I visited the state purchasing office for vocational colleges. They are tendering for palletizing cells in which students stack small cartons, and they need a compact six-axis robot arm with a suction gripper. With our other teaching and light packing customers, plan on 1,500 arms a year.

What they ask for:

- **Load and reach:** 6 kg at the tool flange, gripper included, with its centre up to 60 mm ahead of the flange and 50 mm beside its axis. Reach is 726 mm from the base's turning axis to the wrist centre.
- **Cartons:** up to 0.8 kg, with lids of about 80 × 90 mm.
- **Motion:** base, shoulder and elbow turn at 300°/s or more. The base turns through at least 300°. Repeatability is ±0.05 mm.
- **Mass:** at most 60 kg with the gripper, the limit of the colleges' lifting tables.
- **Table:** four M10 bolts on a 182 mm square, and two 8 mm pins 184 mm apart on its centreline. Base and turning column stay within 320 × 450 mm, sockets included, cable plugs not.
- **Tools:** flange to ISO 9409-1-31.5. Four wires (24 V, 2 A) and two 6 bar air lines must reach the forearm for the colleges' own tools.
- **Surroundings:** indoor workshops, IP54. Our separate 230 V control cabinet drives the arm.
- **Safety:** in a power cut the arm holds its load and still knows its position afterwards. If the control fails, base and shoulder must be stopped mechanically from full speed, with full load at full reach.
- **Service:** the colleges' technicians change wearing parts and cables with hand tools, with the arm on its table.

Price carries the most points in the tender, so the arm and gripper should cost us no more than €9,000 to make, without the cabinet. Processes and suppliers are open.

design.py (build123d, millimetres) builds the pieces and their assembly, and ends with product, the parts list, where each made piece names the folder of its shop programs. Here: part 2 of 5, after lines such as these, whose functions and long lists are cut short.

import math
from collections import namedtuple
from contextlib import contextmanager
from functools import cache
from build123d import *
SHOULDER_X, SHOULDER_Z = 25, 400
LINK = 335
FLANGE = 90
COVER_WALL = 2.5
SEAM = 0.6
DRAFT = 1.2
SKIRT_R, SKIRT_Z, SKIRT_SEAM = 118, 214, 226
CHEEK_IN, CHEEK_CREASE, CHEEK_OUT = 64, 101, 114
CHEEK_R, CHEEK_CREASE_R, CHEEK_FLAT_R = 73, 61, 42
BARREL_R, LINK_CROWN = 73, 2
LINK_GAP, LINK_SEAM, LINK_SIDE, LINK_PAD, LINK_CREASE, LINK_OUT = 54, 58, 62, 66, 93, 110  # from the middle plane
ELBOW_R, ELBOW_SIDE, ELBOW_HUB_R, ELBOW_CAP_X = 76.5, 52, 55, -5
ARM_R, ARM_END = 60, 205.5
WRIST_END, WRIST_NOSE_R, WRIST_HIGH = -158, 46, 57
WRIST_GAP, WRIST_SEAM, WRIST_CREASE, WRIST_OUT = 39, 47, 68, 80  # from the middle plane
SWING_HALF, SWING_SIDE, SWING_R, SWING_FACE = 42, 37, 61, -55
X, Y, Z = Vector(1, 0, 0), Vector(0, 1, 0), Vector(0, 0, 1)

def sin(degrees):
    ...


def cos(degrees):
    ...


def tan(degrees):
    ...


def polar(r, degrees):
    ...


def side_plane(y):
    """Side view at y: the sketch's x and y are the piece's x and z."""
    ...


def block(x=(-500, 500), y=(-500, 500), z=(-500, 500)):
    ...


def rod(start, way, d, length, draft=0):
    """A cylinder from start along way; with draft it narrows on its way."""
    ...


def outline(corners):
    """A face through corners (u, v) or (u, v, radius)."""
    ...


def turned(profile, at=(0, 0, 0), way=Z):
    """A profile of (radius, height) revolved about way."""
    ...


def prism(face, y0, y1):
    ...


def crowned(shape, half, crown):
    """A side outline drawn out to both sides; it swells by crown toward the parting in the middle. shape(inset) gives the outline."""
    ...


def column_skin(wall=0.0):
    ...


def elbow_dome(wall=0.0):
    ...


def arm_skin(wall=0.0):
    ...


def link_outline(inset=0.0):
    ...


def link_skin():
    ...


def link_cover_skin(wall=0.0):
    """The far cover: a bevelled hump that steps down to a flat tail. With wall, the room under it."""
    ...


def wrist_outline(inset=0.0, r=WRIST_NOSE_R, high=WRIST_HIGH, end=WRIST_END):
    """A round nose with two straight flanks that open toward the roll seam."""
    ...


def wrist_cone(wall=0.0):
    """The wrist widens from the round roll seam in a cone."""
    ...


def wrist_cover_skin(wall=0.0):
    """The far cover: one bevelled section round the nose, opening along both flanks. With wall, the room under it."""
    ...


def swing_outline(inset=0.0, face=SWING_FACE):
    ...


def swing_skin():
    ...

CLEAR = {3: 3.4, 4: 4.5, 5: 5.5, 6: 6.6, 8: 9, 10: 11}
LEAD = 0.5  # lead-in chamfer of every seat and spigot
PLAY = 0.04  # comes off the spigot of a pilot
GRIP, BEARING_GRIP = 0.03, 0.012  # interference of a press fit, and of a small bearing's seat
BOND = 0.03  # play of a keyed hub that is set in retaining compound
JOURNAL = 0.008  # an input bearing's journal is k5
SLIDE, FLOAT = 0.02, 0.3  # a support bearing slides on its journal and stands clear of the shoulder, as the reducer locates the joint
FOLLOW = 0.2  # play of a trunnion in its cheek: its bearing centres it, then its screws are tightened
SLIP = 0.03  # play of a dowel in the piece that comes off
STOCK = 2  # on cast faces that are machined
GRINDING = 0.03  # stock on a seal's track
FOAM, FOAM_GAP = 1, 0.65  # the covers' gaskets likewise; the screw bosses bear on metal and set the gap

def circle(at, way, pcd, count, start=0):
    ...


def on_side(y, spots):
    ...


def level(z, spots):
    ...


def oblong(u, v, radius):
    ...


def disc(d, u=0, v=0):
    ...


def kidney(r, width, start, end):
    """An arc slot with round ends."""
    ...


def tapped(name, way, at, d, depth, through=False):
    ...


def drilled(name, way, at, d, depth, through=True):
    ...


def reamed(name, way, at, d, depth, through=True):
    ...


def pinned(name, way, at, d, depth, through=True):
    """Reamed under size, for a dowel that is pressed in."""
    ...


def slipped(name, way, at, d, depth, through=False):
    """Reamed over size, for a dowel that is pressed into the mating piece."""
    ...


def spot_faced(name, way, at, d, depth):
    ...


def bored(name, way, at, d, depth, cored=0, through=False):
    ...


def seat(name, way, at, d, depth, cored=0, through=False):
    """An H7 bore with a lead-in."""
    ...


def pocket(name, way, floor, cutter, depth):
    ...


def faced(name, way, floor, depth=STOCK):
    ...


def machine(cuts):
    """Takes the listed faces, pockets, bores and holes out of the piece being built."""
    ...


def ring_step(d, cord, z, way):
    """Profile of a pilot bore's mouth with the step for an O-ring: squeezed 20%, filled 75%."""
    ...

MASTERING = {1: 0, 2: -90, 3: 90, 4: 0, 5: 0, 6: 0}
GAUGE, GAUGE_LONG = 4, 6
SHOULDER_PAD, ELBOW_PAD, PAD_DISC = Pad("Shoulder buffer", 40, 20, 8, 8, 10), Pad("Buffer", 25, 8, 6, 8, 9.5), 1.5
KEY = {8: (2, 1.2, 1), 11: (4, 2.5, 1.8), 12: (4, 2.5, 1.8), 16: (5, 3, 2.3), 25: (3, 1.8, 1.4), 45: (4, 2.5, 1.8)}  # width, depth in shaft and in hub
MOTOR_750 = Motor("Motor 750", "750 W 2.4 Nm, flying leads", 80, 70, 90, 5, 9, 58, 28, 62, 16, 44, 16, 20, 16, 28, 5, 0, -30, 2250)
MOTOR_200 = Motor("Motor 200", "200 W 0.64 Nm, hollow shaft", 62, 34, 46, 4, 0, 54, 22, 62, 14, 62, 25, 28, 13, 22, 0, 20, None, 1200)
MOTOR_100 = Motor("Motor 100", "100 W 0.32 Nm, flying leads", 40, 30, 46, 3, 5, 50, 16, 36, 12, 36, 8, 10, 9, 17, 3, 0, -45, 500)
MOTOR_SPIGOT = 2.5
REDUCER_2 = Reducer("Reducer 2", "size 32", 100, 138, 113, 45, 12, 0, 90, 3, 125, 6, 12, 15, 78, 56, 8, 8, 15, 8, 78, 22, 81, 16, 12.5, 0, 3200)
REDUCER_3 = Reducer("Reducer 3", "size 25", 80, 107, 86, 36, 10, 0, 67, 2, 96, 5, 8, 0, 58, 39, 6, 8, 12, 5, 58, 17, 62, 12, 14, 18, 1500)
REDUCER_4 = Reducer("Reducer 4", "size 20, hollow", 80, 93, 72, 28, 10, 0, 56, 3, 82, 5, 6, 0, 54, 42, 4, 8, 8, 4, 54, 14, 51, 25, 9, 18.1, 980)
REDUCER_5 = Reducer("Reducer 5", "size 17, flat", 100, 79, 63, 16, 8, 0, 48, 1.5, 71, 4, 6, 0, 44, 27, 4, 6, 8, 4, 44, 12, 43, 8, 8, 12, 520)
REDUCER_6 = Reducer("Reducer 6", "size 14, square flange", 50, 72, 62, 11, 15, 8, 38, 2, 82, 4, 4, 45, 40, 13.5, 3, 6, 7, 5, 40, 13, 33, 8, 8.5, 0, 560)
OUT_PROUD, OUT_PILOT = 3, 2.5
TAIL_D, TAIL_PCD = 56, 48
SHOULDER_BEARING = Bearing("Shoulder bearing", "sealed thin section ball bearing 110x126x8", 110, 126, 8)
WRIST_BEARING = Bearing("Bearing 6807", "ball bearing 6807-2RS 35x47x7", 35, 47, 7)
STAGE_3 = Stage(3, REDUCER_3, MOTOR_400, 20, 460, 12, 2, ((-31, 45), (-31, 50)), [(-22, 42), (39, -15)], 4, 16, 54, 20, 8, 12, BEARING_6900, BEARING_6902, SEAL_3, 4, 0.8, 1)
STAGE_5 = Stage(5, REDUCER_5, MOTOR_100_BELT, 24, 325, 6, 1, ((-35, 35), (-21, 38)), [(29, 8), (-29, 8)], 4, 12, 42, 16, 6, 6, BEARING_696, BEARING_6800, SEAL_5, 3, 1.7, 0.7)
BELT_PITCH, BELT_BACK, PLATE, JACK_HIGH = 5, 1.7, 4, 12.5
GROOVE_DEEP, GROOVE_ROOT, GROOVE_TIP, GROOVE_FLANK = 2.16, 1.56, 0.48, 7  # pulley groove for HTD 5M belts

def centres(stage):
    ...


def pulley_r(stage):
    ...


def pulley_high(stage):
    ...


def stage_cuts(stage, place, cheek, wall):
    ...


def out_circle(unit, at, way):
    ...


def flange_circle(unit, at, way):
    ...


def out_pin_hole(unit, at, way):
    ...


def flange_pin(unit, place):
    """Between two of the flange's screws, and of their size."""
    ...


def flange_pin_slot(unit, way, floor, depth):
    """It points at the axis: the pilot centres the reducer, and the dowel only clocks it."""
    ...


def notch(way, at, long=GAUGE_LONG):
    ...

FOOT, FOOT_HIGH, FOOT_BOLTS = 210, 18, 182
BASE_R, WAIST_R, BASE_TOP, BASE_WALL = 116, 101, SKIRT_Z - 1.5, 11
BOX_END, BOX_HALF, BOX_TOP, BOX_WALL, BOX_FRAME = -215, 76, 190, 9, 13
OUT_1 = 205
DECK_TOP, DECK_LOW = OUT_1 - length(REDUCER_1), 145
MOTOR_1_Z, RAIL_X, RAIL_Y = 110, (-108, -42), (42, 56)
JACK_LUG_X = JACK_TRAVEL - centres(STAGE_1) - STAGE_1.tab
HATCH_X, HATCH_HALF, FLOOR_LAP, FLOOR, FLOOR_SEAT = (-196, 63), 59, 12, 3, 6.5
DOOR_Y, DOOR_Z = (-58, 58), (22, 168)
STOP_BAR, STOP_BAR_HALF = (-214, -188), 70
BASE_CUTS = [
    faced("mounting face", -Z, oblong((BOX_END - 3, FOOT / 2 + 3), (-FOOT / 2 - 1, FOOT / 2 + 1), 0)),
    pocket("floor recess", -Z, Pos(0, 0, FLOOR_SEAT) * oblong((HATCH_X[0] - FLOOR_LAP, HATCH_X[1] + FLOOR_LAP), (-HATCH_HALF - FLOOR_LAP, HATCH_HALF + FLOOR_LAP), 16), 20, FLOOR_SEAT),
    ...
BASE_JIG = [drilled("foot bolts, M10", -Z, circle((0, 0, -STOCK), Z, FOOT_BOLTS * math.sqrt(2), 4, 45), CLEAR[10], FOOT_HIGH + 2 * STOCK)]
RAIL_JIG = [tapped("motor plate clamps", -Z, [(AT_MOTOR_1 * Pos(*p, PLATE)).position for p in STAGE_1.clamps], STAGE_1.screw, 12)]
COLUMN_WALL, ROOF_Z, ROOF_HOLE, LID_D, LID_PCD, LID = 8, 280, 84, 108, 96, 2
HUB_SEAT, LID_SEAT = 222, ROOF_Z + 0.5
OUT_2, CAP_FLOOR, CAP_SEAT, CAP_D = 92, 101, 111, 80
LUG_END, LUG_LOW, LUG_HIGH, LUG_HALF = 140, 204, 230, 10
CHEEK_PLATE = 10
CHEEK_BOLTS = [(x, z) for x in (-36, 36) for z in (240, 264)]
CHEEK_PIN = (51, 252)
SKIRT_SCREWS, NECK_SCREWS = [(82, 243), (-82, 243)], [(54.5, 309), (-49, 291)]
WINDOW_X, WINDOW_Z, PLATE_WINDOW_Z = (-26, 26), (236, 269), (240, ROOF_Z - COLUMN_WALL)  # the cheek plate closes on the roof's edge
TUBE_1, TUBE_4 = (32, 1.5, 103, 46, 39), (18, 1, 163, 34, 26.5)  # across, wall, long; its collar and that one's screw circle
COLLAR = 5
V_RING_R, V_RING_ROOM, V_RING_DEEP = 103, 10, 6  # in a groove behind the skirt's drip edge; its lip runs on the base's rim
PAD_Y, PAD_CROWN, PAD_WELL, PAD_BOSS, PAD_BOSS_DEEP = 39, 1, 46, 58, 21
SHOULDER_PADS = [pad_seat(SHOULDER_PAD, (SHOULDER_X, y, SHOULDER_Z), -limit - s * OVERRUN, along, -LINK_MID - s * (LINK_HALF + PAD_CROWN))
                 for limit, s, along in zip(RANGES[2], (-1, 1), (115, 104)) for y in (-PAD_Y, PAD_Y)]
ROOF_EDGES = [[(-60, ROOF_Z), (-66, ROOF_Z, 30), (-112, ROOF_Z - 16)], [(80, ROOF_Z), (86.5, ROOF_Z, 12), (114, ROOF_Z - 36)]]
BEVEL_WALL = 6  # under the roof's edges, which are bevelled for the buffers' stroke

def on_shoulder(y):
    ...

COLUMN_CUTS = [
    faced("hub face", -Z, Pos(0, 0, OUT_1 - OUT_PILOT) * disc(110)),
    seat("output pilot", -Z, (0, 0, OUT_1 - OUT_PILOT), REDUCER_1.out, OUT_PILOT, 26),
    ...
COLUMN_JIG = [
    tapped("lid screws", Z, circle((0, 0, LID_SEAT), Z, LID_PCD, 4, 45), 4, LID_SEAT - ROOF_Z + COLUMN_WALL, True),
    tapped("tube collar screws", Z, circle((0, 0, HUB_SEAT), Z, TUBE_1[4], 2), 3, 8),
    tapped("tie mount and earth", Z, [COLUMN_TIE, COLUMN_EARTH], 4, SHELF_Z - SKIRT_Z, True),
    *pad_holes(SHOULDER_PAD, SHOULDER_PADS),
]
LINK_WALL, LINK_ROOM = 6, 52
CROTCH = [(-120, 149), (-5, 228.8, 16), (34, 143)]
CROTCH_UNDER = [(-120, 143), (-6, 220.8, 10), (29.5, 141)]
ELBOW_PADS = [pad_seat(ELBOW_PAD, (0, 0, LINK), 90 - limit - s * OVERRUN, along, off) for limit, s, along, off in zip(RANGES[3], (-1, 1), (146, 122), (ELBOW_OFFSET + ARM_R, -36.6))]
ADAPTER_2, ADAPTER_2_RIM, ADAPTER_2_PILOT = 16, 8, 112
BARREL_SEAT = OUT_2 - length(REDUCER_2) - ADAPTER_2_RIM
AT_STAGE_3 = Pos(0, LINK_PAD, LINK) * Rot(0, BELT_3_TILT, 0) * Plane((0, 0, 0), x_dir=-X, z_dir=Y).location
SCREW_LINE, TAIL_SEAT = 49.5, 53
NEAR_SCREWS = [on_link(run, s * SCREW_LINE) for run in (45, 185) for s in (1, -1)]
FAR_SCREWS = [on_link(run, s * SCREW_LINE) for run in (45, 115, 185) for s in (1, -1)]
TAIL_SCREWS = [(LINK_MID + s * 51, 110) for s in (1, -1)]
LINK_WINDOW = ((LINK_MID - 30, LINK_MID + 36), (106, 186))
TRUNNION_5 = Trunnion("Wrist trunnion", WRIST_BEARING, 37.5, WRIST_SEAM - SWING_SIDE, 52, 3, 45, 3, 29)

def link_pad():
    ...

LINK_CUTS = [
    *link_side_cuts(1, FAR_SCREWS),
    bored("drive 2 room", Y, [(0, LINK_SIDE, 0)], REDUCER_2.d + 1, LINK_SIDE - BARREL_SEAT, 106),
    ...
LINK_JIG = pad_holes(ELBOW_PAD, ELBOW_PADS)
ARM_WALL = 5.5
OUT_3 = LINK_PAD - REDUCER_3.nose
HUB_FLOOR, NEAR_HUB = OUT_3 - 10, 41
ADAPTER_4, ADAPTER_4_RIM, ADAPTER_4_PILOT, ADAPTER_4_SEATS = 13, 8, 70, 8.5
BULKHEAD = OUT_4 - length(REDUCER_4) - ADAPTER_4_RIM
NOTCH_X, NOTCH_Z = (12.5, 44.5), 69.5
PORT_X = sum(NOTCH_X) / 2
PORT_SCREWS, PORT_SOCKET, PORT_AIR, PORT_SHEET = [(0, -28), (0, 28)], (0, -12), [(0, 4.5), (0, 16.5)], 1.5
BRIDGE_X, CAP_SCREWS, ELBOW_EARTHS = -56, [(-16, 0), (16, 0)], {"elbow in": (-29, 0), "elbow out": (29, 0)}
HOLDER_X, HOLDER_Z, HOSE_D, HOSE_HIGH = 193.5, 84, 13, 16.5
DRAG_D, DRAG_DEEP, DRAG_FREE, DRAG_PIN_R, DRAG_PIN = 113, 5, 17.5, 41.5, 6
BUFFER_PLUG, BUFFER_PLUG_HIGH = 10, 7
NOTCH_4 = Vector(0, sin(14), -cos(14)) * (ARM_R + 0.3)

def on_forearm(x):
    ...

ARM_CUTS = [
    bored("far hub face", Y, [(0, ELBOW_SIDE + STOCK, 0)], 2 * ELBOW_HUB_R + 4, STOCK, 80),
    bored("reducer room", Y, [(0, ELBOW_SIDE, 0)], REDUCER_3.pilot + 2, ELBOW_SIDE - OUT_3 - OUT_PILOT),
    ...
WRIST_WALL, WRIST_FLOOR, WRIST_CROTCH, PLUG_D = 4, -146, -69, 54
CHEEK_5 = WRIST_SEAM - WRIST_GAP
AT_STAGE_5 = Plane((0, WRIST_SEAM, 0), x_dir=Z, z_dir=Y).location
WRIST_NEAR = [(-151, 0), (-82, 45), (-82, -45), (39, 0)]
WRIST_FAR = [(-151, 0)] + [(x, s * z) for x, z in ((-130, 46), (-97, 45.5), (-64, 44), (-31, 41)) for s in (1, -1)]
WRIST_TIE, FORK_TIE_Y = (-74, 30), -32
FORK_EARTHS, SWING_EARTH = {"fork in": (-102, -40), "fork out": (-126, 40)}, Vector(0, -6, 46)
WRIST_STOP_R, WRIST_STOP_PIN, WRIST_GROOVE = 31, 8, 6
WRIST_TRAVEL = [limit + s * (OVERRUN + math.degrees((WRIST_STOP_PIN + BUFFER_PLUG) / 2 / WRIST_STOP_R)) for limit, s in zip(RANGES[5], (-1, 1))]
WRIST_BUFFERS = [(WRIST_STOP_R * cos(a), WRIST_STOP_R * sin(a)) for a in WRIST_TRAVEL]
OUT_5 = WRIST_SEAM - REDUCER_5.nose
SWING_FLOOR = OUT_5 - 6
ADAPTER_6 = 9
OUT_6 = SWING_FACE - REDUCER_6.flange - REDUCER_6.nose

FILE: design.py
WRIST_CUTS = [
    faced("far side", Y, side_plane(WRIST_SEAM) * oblong((WRIST_END - 3, 50), (-61, 61), 0), STOCK + 1),
    seat("reducer pilot", Y, (0, WRIST_SEAM, 0), REDUCER_5.pilot, CHEEK_5, 58, True),
    tapped("cover screws", Y, on_side(WRIST_SEAM, [p for p in WRIST_FAR if p[0] < WRIST_CROTCH]), 4, 9),
    tapped("cover screws in the cheek", Y, on_side(WRIST_SEAM, [p for p in WRIST_FAR if p[0] > WRIST_CROTCH]), 4, CHEEK_5, True),
    *stage_cuts(STAGE_5, AT_STAGE_5, CHEEK_5, CHEEK_5),
    faced("near side", -Y, side_plane(-WRIST_SEAM) * oblong((WRIST_END - 3, 50), (-61, 61), 0)),
    seat("trunnion pilot", -Y, (0, -WRIST_SEAM, 0), TRUNNION_5.pilot, CHEEK_5, 33, True),
    pocket("screw seat", -Y, side_plane(26) * oblong((WRIST_FLOOR, WRIST_FLOOR + 18), (-34, 34), 8.5), 16, WRIST_SEAM + 26),
    tapped("trunnion screws", -Y, circle((0, -WRIST_SEAM, 0), Y, TRUNNION_5.pcd, 4, 45), 3, CHEEK_5, True),
    pinned("stop pin", -Y, [(0, -WRIST_SEAM, WRIST_STOP_R)], WRIST_STOP_PIN, CHEEK_5),
    reamed("mastering hole", -Y, [(0, -WRIST_SEAM, -WRIST_STOP_R)], GAUGE, CHEEK_5),
    tapped("cover screws and tie mount", -Y, on_side(-WRIST_SEAM, [*WRIST_NEAR[:3], WRIST_TIE]), 4, 9),
    tapped("earths", -Y, on_side(-WRIST_SEAM, FORK_EARTHS.values()), 4, CHEEK_5, True),
    tapped("cover screw in the nose", -Y, on_side(-WRIST_SEAM, WRIST_NEAR[3:]), 4, CHEEK_5, True),
    faced("roll seam", -X, Plane.YZ.offset(WRIST_END) * disc(2 * ARM_R + 4)),
    seat("output pilot", -X, (WRIST_END, 0, 0), REDUCER_4.out, OUT_PILOT),
    bored("O-ring step", -X, [(WRIST_END + OUT_PILOT, 0, 0)], TUBE_4[0] + 2.4, 2.1),
    bored("cable tube", -X, [(WRIST_END + OUT_PILOT + 2.1, 0, 0)], TUBE_4[0], WRIST_FLOOR - WRIST_END - OUT_PILOT - 2.1, 0, True),
    out_pin_hole(REDUCER_4, (WRIST_END + OUT_PILOT, 0, 0), -X),
    notch(-X, X * WRIST_END + NOTCH_4),
    drilled("output screws", -X, out_circle(REDUCER_4, (WRIST_END + OUT_PILOT, 0, 0), X), CLEAR[4], WRIST_FLOOR - WRIST_END - OUT_PILOT),
    tapped("tube collar screws", -X, circle((WRIST_END + OUT_PILOT, 0, 0), X, TUBE_4[4], 2, 90), 3, WRIST_FLOOR - WRIST_END - OUT_PILOT, True),
    tapped("tie mount", -X, [(WRIST_END, FORK_TIE_Y, 0)], 4, WRIST_FLOOR - WRIST_END, True),
    pinned("drag pin", -X, [(WRIST_END, 0, DRAG_PIN_R)], DRAG_PIN, 10, False),
]

SWING_CUTS = [
    bored("reducer room", Y, [(0, SWING_SIDE + 3, 0)], REDUCER_5.pilot + 2, SWING_SIDE + 3 - OUT_5 - OUT_PILOT),
    seat("output pilot", Y, (0, OUT_5 + OUT_PILOT, 0), REDUCER_5.out, OUT_PILOT),
    drilled("output screws", Y, out_circle(REDUCER_5, (0, OUT_5, 0), Y), CLEAR[4], OUT_5 - SWING_FLOOR + STOCK),
    out_pin_hole(REDUCER_5, (0, OUT_5, 0), Y),
    seat("support bearing", -Y, (0, -SWING_SIDE, 0), WRIST_BEARING.d - BEARING_GRIP, WRIST_BEARING.wide, 39),
    bored("bearing shoulder", -Y, [(0, WRIST_BEARING.wide - SWING_SIDE, 0)], 43, 3, 39, True),
    bored("screw seat", -Y, [(0, SWING_FLOOR - STOCK, 0)], 41, STOCK),
    pocket("stop groove", -Y, side_plane(WRIST_GROOVE - SWING_SIDE) * kidney(WRIST_STOP_R, WRIST_STOP_PIN + 0.6, *WRIST_TRAVEL), 8, WRIST_GROOVE),
    bored("buffer seats", -Y, on_side(-SWING_SIDE, WRIST_BUFFERS), BUFFER_PLUG, BUFFER_PLUG_HIGH),
    reamed("mastering hole", -Y, on_side(-SWING_SIDE, [(-WRIST_STOP_R * cos(MASTERING[5]), -WRIST_STOP_R * sin(MASTERING[5]))]), GAUGE, GAUGE_LONG, False),
    faced("drive 6 face", -Z, Pos(0, 0, SWING_FACE) * oblong((-45, 45), (-39, 39), 0)),
    seat("drive 6 pilot", -Z, (0, 0, SWING_FACE), TAIL_D, 22, 51),
    tapped("drive 6 screws", -Z, flange_circle(REDUCER_6, (0, 0, SWING_FACE), Z), 4, 11),
    spot_faced("earth boss", -Z, [SWING_EARTH - Z * STOCK], 16, STOCK),
]
SWING_JIG = [tapped("earth", -Z, [SWING_EARTH], 4, 9)]

# ---------------------------------------------------------------- tool flange, ISO 9409-1-31.5, and gripper
TOOL_D, TOOL_PILOT, TOOL_PCD, TOOL_BORE, TOOL_BORE_DEEP, TOOL_STEP = 46, 40, 31.5, 20, 6, 3
TOOL_THICK = FLANGE + OUT_6
TOOL_HOLES = circle((0, 0, 0), Z, TOOL_PCD, 8)
TOOL_POSITION = 0.025  # zone of pilot and pin hole in flange and gripper, as the standard's pin hole is round
DRIVE_PIN_DEEP, TOOL_PIN_DEEP = 7, 5.5  # the drive pin leaves 6 of the pin hole free for the tool's own
STEM_COLLAR, STEM_COLLAR_HIGH, STEM_D, STEM_FOOT, STEM_FLARE, STEM_LONG = 47, 13, 23, 29, 7, 77
UPPER_TIE, LOWER_TIE, HOSE_TIE_WIDE, HOSE_TIE_THICK = (23, -4, 34), (18, 0, 59), 2.5, 1
STEM_SCREWS = [(0, 8.5), (0, -8.5)]
BLOCK, BLOCK_HIGH, HOSE_X, HEAD_SCREW_Z = 56, 14, 18.6, 8
HEAD, HEAD_HIGH, LIP, LIP_HIGH, HEAD_PROUD = 63, 49, 74, 8, 1
CUP_D, CUP_HIGH = 50, HEAD_HIGH - HEAD_PROUD - BLOCK_HIGH
CARTON = (82, 90, 62)

# ---------------------------------------------------------------- electrics in the base
BOARD, STANDOFF = 1.6, 12
RESOLVER_BOARD, RESOLVER_BOARD_AT = (88, 106), (-147, 0)
VALVE_BOARD, VALVE_BOARD_AT = (40, 52), (-27, 46)  # on the connector plate, so that it comes out with it
MOTOR_SOCKET_AT, MOTOR_SOCKET_CUT, MOTOR_SOCKET_HOLES = (0, 140), (66, 35), (83, 32)
DATA_SOCKET_AT, USER_SOCKET_AT, FUSE_AT, EARTH_AT = (14, 102), (-42, 102), (-14, 102), (44, 102)
AIR_AT = [(-46, 78), (-30, 78)]
EJECTOR_AT, EJECTOR = (32, 66), (40, 36, 34)
EJECTOR_SCREWS, EJECTOR_PORTS = [(-14, -12), (14, -12)], [(-9, 6), (9, 6)]
TIE_MOUNT, POST_HEAD, POST_GROOVE = 8, 2, 5.5
# The elbow's tie post is a spool under a long screw; the tie lies in the groove behind its head.
Post = namedtuple("Post", "name screw d groove long")
ELBOW_TIE_POST = Post("Elbow tie post", 4, 9, 6.5, 55)
FLOOR_TIE = (-60, 49)
# The cable disc turns with motor 2 in the cheek plate's bore. The harness passes its slot inside its skirt, clear of that bore; the shoulder's loop is tied on its face.
DISC_D, DISC_THICK, DISC_SKIRT, DISC_WALL = 100, 5, 13, 2
DISC_SLOT, DISC_TIE_R, DISC_TIE_TURN = (39.5, 16.6, -14, 18), 38, 54
CABLE_WAY, CABLE_WAY_ROUND, LINER = 103, 4, 0.25
# The lead bracket reaches from motor 6 through the wrist trunnion, and holds the inner end of the wrist's loop.
BRACKET_SHEET, BRACKET_WIDE, BRACKET_FOOT, BRACKET_RISE, BRACKET_HEAD = 1.5, 14, (-1, 7), 31.5, 14
BRACKET_HOLE, BRACKET_HOLE_Y, BRACKET_TURN = 3.5, 17, 40
BRACKET_SCREWS = [(s * 3.5, 2.5) for s in (1, -1)]  # M3, beside the motor's grommet
RESOLVER_SOCKETS = [(13, 15 * k - 37.5) for k in range(6)]
RESOLVER_PINS = [(1, 2, 3), (7, 8, 4), (9, 10, 5), (11, 12, 6)]  # two cores and the screen's drain
DATA_NETS, LINK_NETS = ["+24V", "BUS_A", "GND", "BUS_B"], ["HELD", "GND", "BLOW", "SUCK"]
EJECTOR_NETS = ["+24V_IO", "SUCK_COIL", "BLOW_COIL", "VACUUM", "GND"]


def resolver_nets(axis):
    """Four pairs, each with its screen; each of the two excitation amplifiers feeds three resolvers."""
    pairs = [(f"{name}_P", f"{name}_N") for name in (f"REF{(axis + 2) // 3}", f"SIN{axis}", f"COS{axis}")]
    return [f"TEMP{axis}", "GND", *["SCREEN"] * 4, *(net for pair in pairs for net in pair)]


def board_holes(size):
    return [(sx * (size[0] / 2 - 4.5), sy * (size[1] / 2 - 4.5)) for sx in (1, -1) for sy in (1, -1)]


# ---------------------------------------------------------------- castings: each gives its outer body and the room that its cores keep free
@cache
def base_casting():
    half, ridge = FOOT / 2, FOOT / 2 * tan(DRAFT)
    with BuildPart() as outer:
        add(turned([(0, -STOCK), (WAIST_R, -STOCK), (WAIST_R, 60, 150), (BASE_R, 140, 150), (BASE_R, BASE_TOP + STOCK), (0, BASE_TOP + STOCK)]))
        foot = outline([(half, half, 16), (-half, half, 16), (-half - ridge, 0), (-half, -half, 16), (half, -half, 16), (half + ridge, 0)])
        roof = Plane.YZ.offset(-150) * outline([(-half, -STOCK), (half, -STOCK), (half, FOOT_HIGH), (0, FOOT_HIGH + ridge), (-half, FOOT_HIGH)])
        add(Solid.extrude(Pos(0, 0, -STOCK) * foot, Z * 40) & Solid.extrude(roof, X * 300))
        eaves = BOX_TOP - BOX_HALF * tan(DRAFT)
        box = outline([(-BOX_HALF, -STOCK), (BOX_HALF, -STOCK), (BOX_HALF, eaves, 10), (0, BOX_TOP), (-BOX_HALF, eaves, 10)])
        extrude(Plane.YZ.offset(BOX_END - STOCK) * box, 160, dir=X)
        add(crowned(lambda inset: oblong((STOP_BAR[0] + 1 + inset, STOP_BAR[1] - inset), (eaves - 6, BASE_TOP + STOCK), 1), STOP_BAR_HALF, 1.5))
    deck, inside = DECK_LOW, BOX_HALF - BOX_WALL
    with BuildPart() as room:
        extrude(Plane.YZ.offset(BOX_END + BOX_FRAME) * oblong((-inside, inside), (FOOT_HIGH, eaves - BOX_WALL), 8), 160, dir=X)
        add(rod((0, 0, deck), Z, 2 * BASE_R - 2, 100), mode=Mode.SUBTRACT)
        add(turned([(0, FOOT_HIGH), (WAIST_R - BASE_WALL, FOOT_HIGH, 6), (WAIST_R - BASE_WALL, 60, 150), (BASE_R - BASE_WALL - 2, deck, 8), (0, deck)]))
        add(turned([(0, deck), (42, deck), (42, DECK_TOP + STOCK), (BASE_R - BASE_WALL, DECK_TOP + STOCK, 8), (BASE_R - BASE_WALL, BASE_TOP + 8), (0, BASE_TOP + 8)]))
        rails = [block(RAIL_X, [s * y for y in RAIL_Y], (MOTOR_1_Z + PLATE - STOCK, deck + 8)) for s in (1, -1)]
        hung = [*rails, block((JACK_LUG_X, JACK_LUG_X + 12), (-8, 8), (MOTOR_1_Z + PLATE + 3, BOX_TOP))]
        add([body.fillet(3, body.edges().filter_by(Axis.Z)) for body in hung], mode=Mode.SUBTRACT)
        extrude(Pos(0, 0, -8) * oblong(HATCH_X, (-HATCH_HALF, HATCH_HALF), 14), FOOT_HIGH + 10, dir=Z)
        extrude(Plane.YZ.offset(BOX_END - 8) * oblong(DOOR_Y, DOOR_Z, 10), BOX_FRAME + 10, dir=X)
    return outer.part, room.part


def pad_post(seat):
    """An upright post through the roof, cut off on the slant of a buffer's seat."""
    return Solid.extrude(seat * disc(SHOULDER_PAD.d + 1), -Z * 60) & block(z=(seat.origin.Z - PAD_BOSS_DEEP + 1, 500))


@cache
def column_casting():
    with BuildPart() as outer:
        add(column_skin())
        add(turned([(0, OUT_1 - OUT_PILOT - STOCK), (47, OUT_1 - OUT_PILOT - STOCK), (52, SKIRT_Z, 4), (SKIRT_R + 0.3, SKIRT_Z, 2), (SKIRT_R + 0.3, SKIRT_SEAM - 1, 1), (SKIRT_R - 5, SKIRT_SEAM + 1), (0, SKIRT_SEAM + 1)]))
        lug = lambda inset: outline([(108, SKIRT_Z + 2), (SKIRT_R + 1.5 + inset, SKIRT_Z + 1 + inset), (SKIRT_R + 2 + inset, LUG_LOW + inset, 2),
                                     (LUG_END - inset, LUG_LOW + inset, 3), (LUG_END - inset, LUG_HIGH - 7 - inset, 5), (108, LUG_HIGH + 3 - inset)])
        add(crowned(lug, LUG_HALF, 0.6))
        blend = [(108, 21, 16, 12), (115, 14, 6, 7), (119, 11, 1.5, 4), (125, LUG_HALF - 0.5, -2.5, 2)]
        add(Solid.make_loft([Plane.YZ.offset(x) * outline([(-half, SKIRT_Z + 2.5), (half, SKIRT_Z + 2.5), (half, LUG_HIGH + rise, r), (-half, LUG_HIGH + rise, r)]).outer_wire() for x, half, rise, r in blend]))
    floor, near = SKIRT_SEAM - 2, 15 - CHEEK_IN
    bevels = [outline([*edge, (edge[2][0], ROOF_Z + 4), (edge[0][0], ROOF_Z + 4)]) for edge in ROOF_EDGES]
    with BuildPart() as room:
        add(column_skin(COLUMN_WALL))
        walls = outline([(-200, floor - 5), (near, floor - 5), (near, ROOF_Z - COLUMN_WALL, 3), (CHEEK_IN + COLUMN_WALL, ROOF_Z - COLUMN_WALL, 10), (CHEEK_IN + COLUMN_WALL, 500), (-200, 500)])
        extrude(Plane.YZ.offset(-150) * walls, 300, dir=X, mode=Mode.SUBTRACT)
        add([rod(on_shoulder(0), Y, 2 * CHEEK_R + 4, 150), block(z=(SHOULDER_Z - 50, 600))], mode=Mode.SUBTRACT)
        add(turned([(V_RING_R - 14, floor), (SKIRT_R, floor), (SKIRT_R, floor + 9)]), mode=Mode.SUBTRACT)
        add([rod(s.origin - Z * PAD_BOSS_DEEP, Z, PAD_BOSS, 2 * PAD_BOSS_DEEP) for s in SHOULDER_PADS], mode=Mode.SUBTRACT)
        add([prism(Face(bevel.outer_wire().offset_2d(BEVEL_WALL)), -PAD_Y, PAD_Y) for bevel in bevels], mode=Mode.SUBTRACT)
        free = outline([(-SKIRT_R - 5, SKIRT_SEAM + 1), (-CHEEK_IN - STOCK, SKIRT_SEAM + 1), (-CHEEK_IN - STOCK, ROOF_Z), (CHEEK_IN, ROOF_Z, 3), (CHEEK_IN, 480), (-SKIRT_R - 5, 480)])
        extrude(Plane.YZ.offset(-122) * free, 244, dir=X)
        add([prism(bevel, -CHEEK_IN - 5, CHEEK_IN - 1) for bevel in bevels])
        add([rod((0, 0, ROOF_Z - 1), Z, LID_D + 1, LID_SEAT + STOCK + 1 - ROOF_Z), *map(pad_post, SHOULDER_PADS)], mode=Mode.SUBTRACT)
        add([rod(s.origin, s.z_dir, PAD_WELL, SHOULDER_PAD.high) for s in SHOULDER_PADS])
        add([rod((0, 0, HUB_SEAT + STOCK), Z, ROOF_HOLE, 70), rod((0, 0, OUT_1 - 10), Z, 26, 40), prism(oblong(WINDOW_X, WINDOW_Z, 10), -80, -40)])
        add(rod(on_shoulder(CHEEK_IN - 1), Y, REDUCER_2.pilot - 1, OUT_2 - OUT_PILOT - STOCK - CHEEK_IN + 1, 2))
    return outer.part, room.part


def fork_gap(crotch, half):
    return prism(outline([*crotch, (70, crotch[-1][1]), (70, LINK + 70), (crotch[0][0], LINK + 70)]), -half, half)


@cache
def link_casting():
    top = LINK_PAD + STOCK
    with BuildPart() as outer:
        add(link_skin())
        for s in (1, -1):
            rims = [side_plane(s * y) * link_pad().outer_wire().offset_2d(grow) for y, grow in ((LINK_SIDE - 1, 1.2), (top, 0.9))]
            add(Solid.make_loft(rims, ruled=True))
    with BuildPart() as room:
        add(prism(link_outline(LINK_WALL - 1), -LINK_ROOM, LINK_ROOM))
        add(fork_gap(CROTCH_UNDER, 80), mode=Mode.SUBTRACT)
        fillet(room.edges().filter_by(Plane.XZ), 4)
        add([rod((0, BARREL_SEAT - 18, 0), Y, 2 * BARREL_R + 6, 60), rod((0, 13 - LINK_SIDE, 0), -Y, 2 * BARREL_R - 2, 20)], mode=Mode.SUBTRACT)
        add([rod(p, -s * Y, 17, 22, 2) for s in (1, -1) for p in on_side(s * LINK_SIDE, TAIL_SCREWS)], mode=Mode.SUBTRACT)
        add([rod(s.origin, -s.z_dir, 18, ELBOW_PAD.tap_deep + 7, 8) for s in ELBOW_PADS], mode=Mode.SUBTRACT)
        add(turned([(0, -top - 4), (58, -top - 4), (58, -45), (53, -40), (53, BARREL_SEAT + STOCK), (67, BARREL_SEAT + STOCK), (67, top + 4), (0, top + 4)], way=Y))
        add(fork_gap(CROTCH, LINK_GAP).cut(*(rod(s.origin, -s.z_dir, ELBOW_PAD.d + 1, 4) for s in ELBOW_PADS)))
        add([rod((0, 0, LINK), Y, 80, top + 4), rod((0, 0, LINK), -Y, 47, top + 4)])
        add(prism(oblong(*LINK_WINDOW, 14), -top - 4, -40))
        add(AT_STAGE_3 * Solid.extrude(Pos(0, -centres(STAGE_3), -20) * oblong((-32, 32), (-33.5, 32.5), 9), Z * 26))
    return outer.part, room.part

@cache
def arm_casting():
    with BuildPart() as outer:
        add(arm_skin())
        add([rod((0, s * (ELBOW_SIDE + STOCK), 0), -s * Y, 2 * ELBOW_HUB_R - 1, 24, -DRAFT) for s in (1, -1)])
        add(rod((0, ELBOW_SIDE + STOCK, 0), -Y, REDUCER_3.pilot - 2, ELBOW_SIDE - OUT_3 - OUT_PILOT, 3), mode=Mode.SUBTRACT)
    with BuildPart() as rear:
        add(block((-ELBOW_R - 5, ELBOW_CAP_X), (-60, 60), (-85, 85)))
        add(rod((0, -70, 0), Y, 2 * ELBOW_HUB_R, 140), mode=Mode.SUBTRACT)
    with BuildPart() as room:
        add(arm_skin(ARM_WALL))
        hubs = [turned([(0, HUB_FLOOR - STOCK), (32, HUB_FLOOR - STOCK), (40, OUT_3 - 5), (51, OUT_3 - 5, 5), (51, 33), (ELBOW_HUB_R + 1, 36), (ELBOW_HUB_R + 1, 60), (0, 60)], way=Y),
                rod((0, -NEAR_HUB + 3, 0), -Y, 2 * ELBOW_HUB_R + 2, 30)]
        add(hubs, mode=Mode.SUBTRACT)
        add([block((BULKHEAD - 13, BULKHEAD + STOCK)), block((HOLDER_X - 7, 300)), block((NOTCH_X[0] - 6, NOTCH_X[1] + 6), z=(NOTCH_Z - 6, 100))], mode=Mode.SUBTRACT)
        add([block((PORT_X - 6, PORT_X + 6), (y - math.copysign(3.5, y), 2 * y), (NOTCH_Z - 11, 100)) for _, y in PORT_SCREWS], mode=Mode.SUBTRACT)
        add(rear.part)
        add(prism(oblong((BRIDGE_X - STOCK, BRIDGE_X + 13), (-9, 9), 1), -NEAR_HUB + 2, 36), mode=Mode.SUBTRACT)
        add(turned([(0, BULKHEAD - 20), (32, BULKHEAD - 20), (32, BULKHEAD + 6), (45, BULKHEAD + 6), (45, ARM_END + 10), (0, ARM_END + 10)], on_forearm(0), X))
        add(turned([(0, 30), (36, 30), (36, NEAR_HUB - 3), (33, NEAR_HUB), (28, NEAR_HUB), (28, 60), (0, 60)], way=-Y))
    return outer.part, room.part


@cache
def wrist_casting():
    top = WRIST_SEAM + STOCK
    with BuildPart() as outer:
        add(crowned(lambda inset: wrist_outline(inset, end=WRIST_END - STOCK), top, 2.5))
        add(wrist_cone(), mode=Mode.INTERSECT)
    with BuildPart() as room:
        add(prism(wrist_outline(WRIST_WALL, end=WRIST_FLOOR + 1.5), -WRIST_GAP, WRIST_GAP))
        add(block((WRIST_CROTCH - 5, 100)), mode=Mode.SUBTRACT)
        fillet(room.edges(), 4)
        bosses = [(1, p) for p in WRIST_FAR[1:5]] + [(-1, p) for p in (*WRIST_NEAR[1:3], WRIST_TIE)]
        add([rod((x, s * WRIST_SEAM, z), -s * Y, 14, 15, 2) for s, (x, z) in bosses], mode=Mode.SUBTRACT)
        extrude(Pos(0, 0, -62) * oblong((WRIST_CROTCH, 60), (-WRIST_GAP, WRIST_GAP), 3), 124, dir=Z)
        add([rod((WRIST_CROTCH - 10, 0, 0), X, PLUG_D, 20), rod((0, 0, 0), Y, 58, top + 4), rod((0, 0, 0), -Y, 33, top + 4)])
        add(prism(oblong((WRIST_FLOOR + 1.5, -84), (-32, 32), 9), -top - 4, -30))
        add(prism(oblong((-centres(STAGE_5) - 24, -centres(STAGE_5) + 23), (-22, 22), 5), 30, top + 4))
    return outer.part, room.part


@cache
def swing_casting():
    with BuildPart() as outer:
        add(swing_skin())
        add(block(z=(-100, SWING_FACE - STOCK)), mode=Mode.SUBTRACT)
    with BuildPart() as room:
        add(prism(swing_outline(5, SWING_FACE + 16), 9.5 - SWING_SIDE, SWING_FLOOR + 2))
        fillet(room.edges().filter_by(Plane.XZ), 4)
        add([rod((0, SWING_FLOOR + 3, 0), -Y, 50, 3 + STOCK, 30), rod(SWING_EARTH - Z * STOCK, Z, 11, 14, -8)], mode=Mode.SUBTRACT)
        add([rod((0, 0, SWING_FACE - 8), Z, 51, 28), rod((0, 0, 0), -Y, 39, SWING_SIDE + 5)])
    return outer.part, room.part


def machined(casting, cuts):
    outer, room = casting
    with BuildPart() as piece:
        add(outer)
        add(room, mode=Mode.SUBTRACT)
        machine(cuts)
    return piece.part


def make_base():
    return machined(base_casting(), BASE_CUTS + BASE_JIG + RAIL_JIG)


def make_column():
    return machined(column_casting(), COLUMN_CUTS + COLUMN_JIG)


def make_link_arm():
    return machined(link_casting(), LINK_CUTS + LINK_JIG)


def make_elbow_housing():
    return machined(arm_casting(), ARM_CUTS)


def make_wrist_fork():
    return machined(wrist_casting(), WRIST_CUTS)


def make_swing_body():
    return machined(swing_casting(), SWING_CUTS + SWING_JIG)


# The cheek plate carries the shoulder's second bearing under the near cover. That bearing centres it and one pin in a slot clocks it; then it is bolted
JOURNAL_END = SHOULDER_BEARING.wide - LINK_SIDE
PLATE_BACK = -CHEEK_IN - CHEEK_PLATE
PLATE_FIELD = oblong((-90, 110), (212, 482), 11)
PIN_SLOT_TURN = math.degrees(math.atan2(CHEEK_PIN[0] - SHOULDER_X, SHOULDER_Z - CHEEK_PIN[1]))
CHEEK_PLATE_CUTS = [
    faced("back", -Y, side_plane(PLATE_BACK) * PLATE_FIELD, STOCK + 1),
    bored("cable way", -Y, [on_shoulder(PLATE_BACK)], CABLE_WAY, JOURNAL_END - PLATE_BACK, 97, True),
    drilled("bolts", -Y, on_side(PLATE_BACK, CHEEK_BOLTS), CLEAR[8], CHEEK_PLATE + STOCK),
    tapped("cover screws", -Y, on_side(PLATE_BACK, NECK_SCREWS), 4, CHEEK_PLATE + STOCK, True),
    faced("journal end", Y, side_plane(JOURNAL_END) * PLATE_FIELD),
    pocket("front", Y, side_plane(-CHEEK_IN) * (PLATE_FIELD - disc(SHOULDER_BEARING.bore + 4, SHOULDER_X, SHOULDER_Z)).faces()[0], 20, CHEEK_IN + JOURNAL_END),
    pocket("journal", Y, side_plane(-LINK_SIDE - FLOAT) * (disc(160, SHOULDER_X, SHOULDER_Z) - disc(SHOULDER_BEARING.bore - 2 * SLIDE, SHOULDER_X, SHOULDER_Z)).faces()[0], 20, SHOULDER_BEARING.wide + FLOAT),
    pocket("pin slot", Y, side_plane(PLATE_BACK - 0.5) * (Pos(CHEEK_PIN) * Rot(0, 0, PIN_SLOT_TURN) * oblong((-4 - SLIP / 2, 4 + SLIP / 2), (-6, 6), 3.5)), 6, CHEEK_PLATE + 0.5),
]


@cache
def cheek_plate_casting():
    def shape(inset):
        r = 64 - inset
        top = Edge.make_three_point_arc((SHOULDER_X + r, SHOULDER_Z), (SHOULDER_X, SHOULDER_Z + r), (SHOULDER_X - r, SHOULDER_Z))
        back = [(SHOULDER_X - r, SHOULDER_Z), (-50 + inset, 310), (-60 + inset, 274), (-60 + inset, 229 + inset)]
        front = [(60 - inset, 229 + inset), (60 - inset, 250), (63 - inset, 310), (84 - inset, 374), (SHOULDER_X + r, SHOULDER_Z)]
        return Wire([top, *Wire.make_polygon(back + front, close=False).edges()])

    with BuildPart() as outer:
        add(Solid.make_loft([side_plane(PLATE_BACK - STOCK) * shape(0), side_plane(STOCK - CHEEK_IN) * shape(0.5)], ruled=True))
        add(rod(on_shoulder(-CHEEK_IN), Y, SHOULDER_BEARING.bore + 8, CHEEK_IN + JOURNAL_END + STOCK, 2))
        add(rod(on_shoulder(JOURNAL_END + STOCK), -Y, 99, 30, 2), mode=Mode.SUBTRACT)
        extrude(side_plane(STOCK - CHEEK_IN) * oblong(WINDOW_X, PLATE_WINDOW_Z, 10), 20, dir=-Y, taper=2, mode=Mode.SUBTRACT)
    return outer.part


def make_cheek_plate():
    with BuildPart() as piece:
        add(cheek_plate_casting())
        machine(CHEEK_PLATE_CUTS)
        chamfer(piece.edges().filter_by(GeomType.CIRCLE).group_by(Axis.Y)[-1], LEAD)
        fillet([e for e in piece.edges().filter_by(GeomType.CIRCLE).group_by(Axis.Y)[0] if abs(2 * e.radius - CABLE_WAY) < 0.1], CABLE_WAY_ROUND)
    return piece.part


# ---------------------------------------------------------------- moulded covers: outer body, room, the way they open, and the seats of their screws
Cover = namedtuple("Cover", "skin room way seats well walls", defaults=((),))
WELL_FLOOR, BOSS_WALL = 2, 1.6
LIMITER_D, LIMITER_RIM, LIMITER_HIGH = 6, 7.8, 2.5  # a steel bush in each well's floor carries the screw's load


def cover_bosses(cover):
    """A boss round each screw well; where it stands by the side wall, it runs into it."""
    d, bosses = cover.well + 2 * BOSS_WALL, []
    for k, p in enumerate(cover.seats):
        if k < len(cover.walls):
            plane = Plane(p, x_dir=cover.walls[k], z_dir=cover.way)
            rim = lambda r: Wire([Edge.make_three_point_arc((0, r), (-r, 0), (0, -r)), *Wire.make_polygon([(0, -r), (13, -r), (13, r), (0, r)], close=False).edges()])
            bosses.append(Solid.make_loft([plane * rim(d / 2), plane.offset(60) * rim(d / 2 + 60 * tan(0.8))], ruled=True))
        else:
            bosses.append(rod(p, cover.way, d, 60, -0.8))
    return bosses


def cover_wells(cover):
    r, hole = cover.well / 2, (LIMITER_D - 0.05) / 2
    return [turned([(0, 0), (hole, 0), (hole + 0.025, WELL_FLOOR), (r, WELL_FLOOR), (r + 60 * tan(0.8), 60), (0, 60)], p, cover.way) for p in cover.seats]


def moulded(cover):
    with BuildPart() as piece:
        add(cover.skin)
        add(cover.room.cut(*cover_bosses(cover)), mode=Mode.SUBTRACT)
        add(cover_wells(cover), mode=Mode.SUBTRACT)
    return piece.part


def hem_plane():
    return Pos(0, -CHEEK_IN, SKIRT_SEAM - 0.2) * Rot(-0.7, 0, 0)


@cache
def shoulder_cover():
    skin = column_skin() & block(y=(-200, -CHEEK_IN)) & (hem_plane() * block(z=(0, 400)))
    top = SHOULDER_Z + CHEEK_R
    gate_land = block((SHOULDER_X - 4, SHOULDER_X + 4), (-CHEEK_IN, -CHEEK_IN - 2), (top - 1.5, top))
    return Cover(skin.fuse(gate_land), column_skin(COVER_WALL) & block(y=(-200, 3 - CHEEK_IN)), -Y, on_side(-CHEEK_IN, SKIRT_SCREWS) + on_side(PLATE_BACK, NECK_SCREWS), 9.5)


@cache
def shoulder_cap():
    r = CAP_D / 2
    skin = turned([(0, CAP_FLOOR), (6, CAP_FLOOR), (6.3, CAP_SEAT, 1), (r, CAP_SEAT), (r - 0.03, CAP_SEAT + COVER_WALL, 0.8), (0, CHEEK_OUT)], on_shoulder(0), Y)
    return Cover(skin, None, Y, [on_shoulder(CAP_FLOOR)], 8)


@cache
def link_cover(s):
    """s is 1 on the far, belt side and -1 on the near, cable side."""
    skin, room = (body if s > 0 else body.mirror(Plane.XZ) for body in (link_cover_skin(), link_cover_skin(COVER_WALL)))
    tails = on_side(s * TAIL_SEAT, TAIL_SCREWS)
    feet = [rod(p, s * Y, 9 + 2 * BOSS_WALL, LINK_SIDE - 1 - TAIL_SEAT, -0.8) for p in tails]
    seats = on_side(s * LINK_PAD, FAR_SCREWS if s > 0 else NEAR_SCREWS)
    return Cover(skin.fuse(*feet), room, s * Y, seats + tails, 9, [X, -X] * (len(seats) // 2))


def cap_side(gap=SEAM):
    """All that lies behind the elbow cap's seam."""
    return block((-120, ELBOW_CAP_X - gap), (-90, 90), (-120, 120)).cut(rod((0, -100, 0), Y, 2 * (ELBOW_HUB_R + gap), 200))


@cache
def elbow_cap():
    gate_land = block((ELBOW_CAP_X - SEAM, ELBOW_CAP_X - SEAM - 1.3), (-4, 4), (0.2 - ELBOW_R, 1.5 - ELBOW_R))
    return Cover((elbow_dome() & cap_side()).fuse(gate_land), elbow_dome(COVER_WALL), -X, [Vector(BRIDGE_X, y, z) for y, z in CAP_SCREWS], 9)


@cache
def wrist_cover(s):
    skin, room = (body if s > 0 else body.mirror(Plane.XZ) for body in (wrist_cover_skin(), wrist_cover_skin(COVER_WALL)))
    seats = on_side(s * WRIST_SEAM, WRIST_FAR if s > 0 else WRIST_NEAR)
    skin = (skin & block(y=(s * (WRIST_SEAM + FOAM_GAP), s * 100))).fuse(*(rod(p, s * Y, 8, 1, -DRAFT) for p in seats))
    return Cover(skin, room, s * Y, seats, 8, [(p.Z * Z if p.Z else p.X * X).normalized() for p in seats])


def make_shoulder_cover():
    return moulded(shoulder_cover())


def make_shoulder_cap():
    with BuildPart() as piece:
        add(shoulder_cap().skin)
        add(cover_wells(shoulder_cap()), mode=Mode.SUBTRACT)
    return piece.part


def make_link_cable_cover():
    return moulded(link_cover(-1))


def make_link_belt_cover():
    return moulded(link_cover(1))


def make_elbow_cap():
    return moulded(elbow_cap())


def make_wrist_cable_cover():
    return moulded(wrist_cover(-1))


def make_wrist_belt_cover():
    return moulded(wrist_cover(1))


# ---------------------------------------------------------------- turned pieces: a profile of (radius, height), then holes
Turning = namedtuple("Turning", "profile cuts")


def keyway(d, z0, z1):
    wide, _, in_hub = KEY[d]
    return block((0, d / 2 + in_hub), (-wide / 2, wide / 2), (z0, z1))


def key_shape(d, z, long):
    """A round-ended key on a shaft of d, on its +x side."""
    wide, in_shaft, _ = KEY[d]
    half = (long - wide) / 2
    ends = [Edge.make_three_point_arc((-s * wide / 2, z + s * half), (0, z + s * long / 2), (s * wide / 2, z + s * half)) for s in (1, -1)]
    sides = [Edge.make_line((s * wide / 2, z - half), (s * wide / 2, z + half)) for s in (1, -1)]
    return Solid.extrude(Plane.YZ.offset(d / 2 - in_shaft) * Face(Wire(ends + sides)), X * wide)


def lathe_piece(turning, *more):
    with BuildPart() as piece:
        with BuildSketch(Plane.XZ):
            add(outline(turning.profile))
        revolve(axis=Axis.Z)
        machine(turning.cuts)
        if more:
            add(more, mode=Mode.SUBTRACT)
    return piece.part


def adapter_profile(unit, motor, thick, rim, pilot, hole, motor_ring):
    """Reducer's face at z = 0, motor's at -thick."""
    r, spigot, low = unit.spigot / 2, (pilot - PLAY) / 2, MOTOR_SPIGOT + 0.3 - thick
    outside = [(unit.d / 2, -rim), (spigot, -rim)] if rim else [(spigot, -LEAD)]
    mouth = ring_step(motor.pilot, motor_ring, -thick, -1)
    return [(unit.d / 2 if rim else spigot - LEAD, 0), *outside, (spigot, LEAD - thick), (spigot - LEAD, -thick), *mouth, (motor.pilot / 2, low), (hole / 2, low),
            (hole / 2, -unit.spigot_high - 0.3), (r, -unit.spigot_high - 0.3), *ring_step(unit.spigot, 1.5 if rim else 1, 0, 1)[::-1]]


SHOULDER_ADAPTER = Turning(adapter_profile(REDUCER_2, MOTOR_750, ADAPTER_2, ADAPTER_2_RIM, ADAPTER_2_PILOT, 30, 1.5), [
    drilled("reducer screws", -Z, flange_circle(REDUCER_2, (0, 0, -ADAPTER_2_RIM), Z), CLEAR[6], ADAPTER_2_RIM),
    flange_pin_slot(REDUCER_2, -Z, 0.5, ADAPTER_2_RIM + 0.5),
    tapped("motor screws", -Z, circle((0, 0, -ADAPTER_2), Z, MOTOR_750.pcd, 4, 45), 5, 8.3),
])
ROLL_ADAPTER = Turning(adapter_profile(REDUCER_4, MOTOR_200, ADAPTER_4, ADAPTER_4_RIM, ADAPTER_4_PILOT, 30, 1), [
    drilled("reducer screws", Z, flange_circle(REDUCER_4, (0, 0, 0), Z), CLEAR[5], ADAPTER_4_RIM),
    slipped("reducer pin", Z, flange_pin(REDUCER_4, Location()), 5, ADAPTER_4_RIM, True),
    bored("motor screw heads", Z, circle((0, 0, -3.3), Z, MOTOR_200.pcd, 4, 45), 8, ADAPTER_4_SEATS - 3.3),
    drilled("motor screws", Z, circle((0, 0, -ADAPTER_4_SEATS), Z, MOTOR_200.pcd, 4, 45), CLEAR[4], ADAPTER_4 - ADAPTER_4_SEATS),
])
FLANGE_ADAPTER = Turning(adapter_profile(REDUCER_6, MOTOR_100, ADAPTER_6, 0, TAIL_D - 0.4, 16, 1), [
    drilled("reducer screws", Z, circle((0, 0, 0), Z, TAIL_PCD, 4), CLEAR[3], ADAPTER_6),
    tapped("motor screws", Z, circle((0, 0, 0), Z, MOTOR_100.pcd, 4, 45), 3, ADAPTER_6, True),
])


def outer_bearing_z(stage):
    return stage.reducer.flange + stage.collar


def inner_bearing_z(stage):
    return stage.spring - stage.reducer.nose


def input_cover(stage):
    unit, z, lip = stage.reducer, outer_bearing_z(stage), stage.seal.d / 2
    floor = unit.flange + unit.spigot_high + 0.2
    rim, top, boss, r = unit.flange + stage.rim, stage.motor.shoulder - 0.4, unit.pcd / 2 - unit.screw - 0.5, (stage.outer.d - BEARING_GRIP) / 2
    return Turning([(unit.d / 2, unit.flange), (unit.d / 2, rim), (boss, rim), (boss, top - LEAD), (boss - LEAD, top), (lip + 0.3, top), (lip, top - 0.3), (lip, z + stage.outer.wide),
                    (r, z + stage.outer.wide), (r, floor + 0.3), (r + 0.3, floor), (unit.spigot / 2, floor), *ring_step(unit.spigot, 1, unit.flange, -1)[::-1]],
                   [drilled("reducer screws", Z, flange_circle(unit, (0, 0, rim), Z), CLEAR[unit.screw], stage.rim)])


def key_places(stage):
    """Shaft size and height of the keys under wave generator and pulley."""
    return [(stage.reducer.shaft, stage.reducer.flange - stage.reducer.hub / 2), (stage.motor.shaft, (stage.motor.shoulder + stage.motor.tip) / 2)]


def input_shaft(stage, grinding=0):
    unit, motor, low, z = stage.reducer, stage.motor, inner_bearing_z(stage), outer_bearing_z(stage)
    inner, wave, outer, end = (stage.inner.bore + JOURNAL) / 2, (unit.shaft - BOND) / 2, (stage.outer.bore + JOURNAL) / 2 + grinding, (motor.shaft - BOND) / 2
    return Turning([(0, low), (inner - 0.4, low), (inner, low + 0.4), (inner, low + stage.inner.wide), (wave - 0.3, low + stage.inner.wide), (wave, low + stage.inner.wide + 0.6),
                    (wave, unit.flange), (outer + 1.2, unit.flange), (outer + 1.2, z), (outer, z), (outer, motor.shoulder - 0.6), (outer - 0.2, motor.shoulder), (end, motor.shoulder),
                    (end, motor.tip - 0.3), (end - 0.3, motor.tip), (0, motor.tip)],
                   [tapped("pulley screw", Z, [(0, 0, motor.tip)], motor.end_screw, 2 * motor.end_screw + 2)])


def make_input_shaft(stage):
    return lathe_piece(input_shaft(stage), *(key_shape(d, z, stage.key) for d, z in key_places(stage)))


def pulley(stage, shaft):
    r, high, bore = pulley_r(stage), pulley_high(stage), shaft / 2
    flange = high - stage.wide - 1
    return Turning([(bore, 0.2), (bore + 0.2, 0), (r + 2.8, 0), (r + 2.8, flange), (r, flange), (r, high), (bore + 0.3, high), (bore, high - 0.3)], [])


def pulley_groove(stage):
    """One groove, on +x, from land to land: tip radius, flared flank and round root. Small pulleys flare more, so that no tooth is undercut."""
    r, flare = pulley_r(stage), max(GROOVE_FLANK, 200 / stage.teeth)
    root, along, across = Vector(r - GROOVE_DEEP + GROOVE_ROOT, 0), Vector(polar(1, flare)), Vector(polar(1, flare + 90))
    beside = root + across * (GROOVE_ROOT + GROOVE_TIP)
    tip = beside + along * (math.sqrt((r - GROOVE_TIP) ** 2 - beside.dot(across) ** 2) - beside.dot(along))
    out = tip.normalized()
    left = [tip + out * GROOVE_TIP, tip + (out - across).normalized() * GROOVE_TIP, tip - across * GROOVE_TIP, root + across * GROOVE_ROOT]
    right = [Vector(p.X, -p.Y) for p in left[::-1]]
    return Wire([Edge.make_three_point_arc(*left[:3]), Edge.make_line(*left[2:]), Edge.make_three_point_arc(left[3], (r - GROOVE_DEEP, 0), right[0]),
                 Edge.make_line(*right[:2]), Edge.make_three_point_arc(*right[1:])])


def make_pulley(stage, shaft):
    high, form = pulley_high(stage), pulley_groove(stage)
    mouth = Wire.make_polygon([form @ 0, (form @ 0) * 1.1, (form @ 1) * 1.1, form @ 1], close=False)
    groove = Solid.extrude(Pos(0, 0, high) * Face(Wire([*form.edges(), *mouth.edges()])), -Z * (stage.wide + 1))
    return lathe_piece(pulley(stage, shaft), keyway(shaft, 0, high), *(Rot(0, 0, 360 * k / stage.teeth) * groove for k in range(stage.teeth)))


def trunnion(t):
    """Its flange lies on z = 0, and the journal points down."""
    pilot, journal, bore, end = (t.pilot - FOLLOW) / 2, (t.bearing.bore - SLIDE) / 2, t.bore / 2, -t.reach - t.bearing.wide
    shoulder = FLOAT - t.reach
    return Turning([(bore + 2.5, t.thick), (t.d / 2 - LEAD, t.thick), (t.d / 2, t.thick - LEAD), (t.d / 2, 0), (pilot, 0), (pilot, shoulder + 0.3), (pilot - 0.3, shoulder), (journal, shoulder),
                    (journal, end + LEAD), (journal - LEAD, end), (bore + 1, end), (bore, end + 1), (bore, t.thick - 5)],
                   [drilled("screws", Z, circle((0, 0, t.thick), Z, t.pcd, 4, 45), CLEAR[t.screw], t.thick)])


def tube_collar(tube):
    d, wall, _, outside, pcd = tube
    r = d / 2 + 0.05
    return Turning([(r + 0.3, 0), (outside / 2, 0), (outside / 2, COLLAR), (d / 2 - wall + 1.5, COLLAR), (d / 2 - wall, COLLAR - 1.5), (d / 2 - wall, 3), (r, 3), (r, 0.3)],
                   [drilled("screws", Z, circle((0, 0, COLLAR), Z, pcd, 2), CLEAR[3], COLLAR)])


def make_base_cable_tube():
    d, wall, long = TUBE_1[:3]
    return make_ring(d - 2 * wall, d, long)


def forearm_tube(grinding=0):
    """It is the shaft of the roll seal, which its tapered end enters."""
    d, wall, long = TUBE_4[:3]
    r = d / 2 - GRINDING + grinding
    return Turning([(d / 2 - wall, 0), (r - 0.5, 0), (r, 2), (r, long), (d / 2 - wall, long)], [])


def tie_post(post):
    r, neck, under = post.d / 2, post.groove / 2, post.long - POST_HEAD
    return Turning([(0, 0), (r, 0), (r, under - POST_GROOVE), (neck, under - POST_GROOVE), (neck, under), (r, under), (r, post.long - 0.3), (r - 0.3, post.long), (0, post.long)],
                   [drilled("screw", Z, [(0, 0, post.long)], CLEAR[post.screw], post.long)])


TOOL_FLANGE = Turning([(0, -TOOL_THICK), (REDUCER_6.out / 2, -TOOL_THICK), (REDUCER_6.out / 2, 0.3 - TOOL_THICK - OUT_PILOT), (REDUCER_6.out / 2 + 0.3, -TOOL_THICK - OUT_PILOT),
                       (TOOL_D / 2, -TOOL_THICK - OUT_PILOT), (TOOL_D / 2, -TOOL_STEP), ((TOOL_PILOT - PLAY) / 2, -TOOL_STEP), ((TOOL_PILOT - PLAY) / 2, -LEAD), ((TOOL_PILOT - PLAY) / 2 - LEAD, 0),
                       (TOOL_BORE / 2 + LEAD, 0), (TOOL_BORE / 2, -LEAD), (TOOL_BORE / 2, -TOOL_BORE_DEEP), (0, -TOOL_BORE_DEEP)], [
    tapped("tool screws", Z, TOOL_HOLES[1:], 5, TOOL_THICK, True),
    reamed("tool pin", Z, TOOL_HOLES[:1], 5, TOOL_THICK),
    notch(Z, (0, -TOOL_D / 2 - 0.5, -TOOL_STEP), 5),
    drilled("output screws", Z, out_circle(REDUCER_6, (0, 0, -TOOL_BORE_DEEP), Z), CLEAR[3], TOOL_THICK - TOOL_BORE_DEEP),
])
GRIPPER_STEM = Turning([(0, 0), (TOOL_PILOT / 2, 0), (TOOL_PILOT / 2, 0.3 - OUT_PILOT), (TOOL_PILOT / 2 + 0.3, -OUT_PILOT), (STEM_COLLAR / 2, -OUT_PILOT), (STEM_COLLAR / 2, STEM_COLLAR_HIGH - LEAD),
                        (STEM_COLLAR / 2 - LEAD, STEM_COLLAR_HIGH), (STEM_D / 2 - 0.2, STEM_COLLAR_HIGH), (STEM_D / 2 - 0.2, STEM_LONG - 3.5, STEM_FLARE), (STEM_FOOT / 2, STEM_LONG - 1), (STEM_FOOT / 2, STEM_LONG), (0, STEM_LONG)], [
    drilled("tool screws", -Z, TOOL_HOLES[1:], CLEAR[5], STEM_COLLAR_HIGH),
    pinned("tool pin", -Z, TOOL_HOLES[:1], 5, TOOL_PIN_DEEP, False),
    tapped("block screws", Z, level(STEM_LONG, STEM_SCREWS), 4, 8),
])

# ---------------------------------------------------------------- milled pieces
BLOCK_SCREWS = [(way * BLOCK / 2 + Z * HEAD_SCREW_Z, way) for way in (Y, -X, -Y)]
BLOCK_PLUG = Vector(BLOCK / 2, 0, HEAD_SCREW_Z)
BLOCK_OUTLINE = oblong((-BLOCK / 2, BLOCK / 2), (-BLOCK / 2, BLOCK / 2), 2)
BLOCK_CUTS = [
    bored("stem screw heads", Z, level(BLOCK_HIGH, STEM_SCREWS), 8, 4),
    drilled("stem screws", Z, level(BLOCK_HIGH - 4, STEM_SCREWS), CLEAR[4], BLOCK_HIGH - 4),
    tapped("suction cup", Z, [(0, 0, BLOCK_HIGH)], 6, 5.5),
    tapped("hose fitting", -Z, [(HOSE_X, 0, 0)], 5, 5),
]
# A set screw with thread sealant plugs the passage.
BLOCK_JIG = [drilled("vacuum passage", X, [BLOCK_PLUG], 3.3, BLOCK / 2, False), tapped("plug", X, [BLOCK_PLUG], 4, 5.5), *(tapped("head screw", way, [at], 4, 5.5) for at, way in BLOCK_SCREWS)]


def make_vacuum_block():
    with BuildPart() as piece:
        extrude(BLOCK_OUTLINE, BLOCK_HIGH, dir=Z)
        machine(BLOCK_CUTS + BLOCK_JIG)
    return piece.part


@cache
def suction_head():
    """The moulded shroud round the cup: its outer body, its room, and the slots that set how far the cup stands out."""
    top, mouth = Plane.XY.offset(-HEAD_PROUD), Plane.XY.offset(HEAD_HIGH - HEAD_PROUD)
    with BuildPart() as outer:
        with BuildSketch(mouth):
            RectangleRounded(HEAD + 0.8, HEAD + 0.8, 1.5)
        extrude(amount=-HEAD_HIGH, taper=0.6)
        with BuildSketch(mouth):
            RectangleRounded(LIP, LIP, 1)
        extrude(amount=-LIP_HIGH, taper=1)
    with BuildPart() as room:
        with BuildSketch(mouth):  # the lip is cored from below
            RectangleRounded(LIP - 5, LIP - 5, 2)
        extrude(amount=3 - LIP_HIGH, taper=2)
        with BuildSketch(mouth):
            RectangleRounded(HEAD, HEAD, 1.5)
        extrude(amount=3 - LIP_HIGH, taper=-2, mode=Mode.SUBTRACT)
        with BuildSketch(top):
            RectangleRounded(BLOCK + 0.2, BLOCK + 0.2, 1)
        extrude(amount=HEAD_HIGH, taper=-0.6)
    slot = centred((0, 0), (CLEAR[4] + 3, CLEAR[4]), 2.2)
    return outer.part, room.part, [Solid.extrude(Plane(at - Z * 1.5, x_dir=Z, z_dir=way) * slot, way * 35) for at, way in BLOCK_SCREWS]


def make_suction_head():
    outer, room, slots = suction_head()
    with BuildPart() as piece:
        add(outer)
        add([room, *slots], mode=Mode.SUBTRACT)
    return piece.part


# ---------------------------------------------------------------- sheet pieces: a flat, its thickness, and holes drilled afterwards
Sheet = namedtuple("Sheet", "flat thick cuts", defaults=((),))
M12_HOLE, AIR_HOLE, BEND_R = 12.2, 8.2, 4


def pierced(face, *holes):
    """holes: faces, or (d, places)."""
    return face.cut(*(f for h in holes for f in ([h] if isinstance(h, Face) else [disc(h[0], *p) for p in h[1]]))).faces()[0]


def around(at, spots):
    return [(at[0] + u, at[1] + v) for u, v in spots]


def corners(size):
    return [(su * size[0] / 2, sv * size[1] / 2) for su in (1, -1) for sv in (1, -1)]


def centred(at, size, radius):
    return oblong((at[0] - size[0] / 2, at[0] + size[0] / 2), (at[1] - size[1] / 2, at[1] + size[1] / 2), radius)


FLOOR_STANDOFFS, PANEL_STANDOFFS = around(RESOLVER_BOARD_AT, board_holes(RESOLVER_BOARD)), around(VALVE_BOARD_AT, board_holes(VALVE_BOARD[::-1]))
LAP = FLOOR_LAP - 0.5
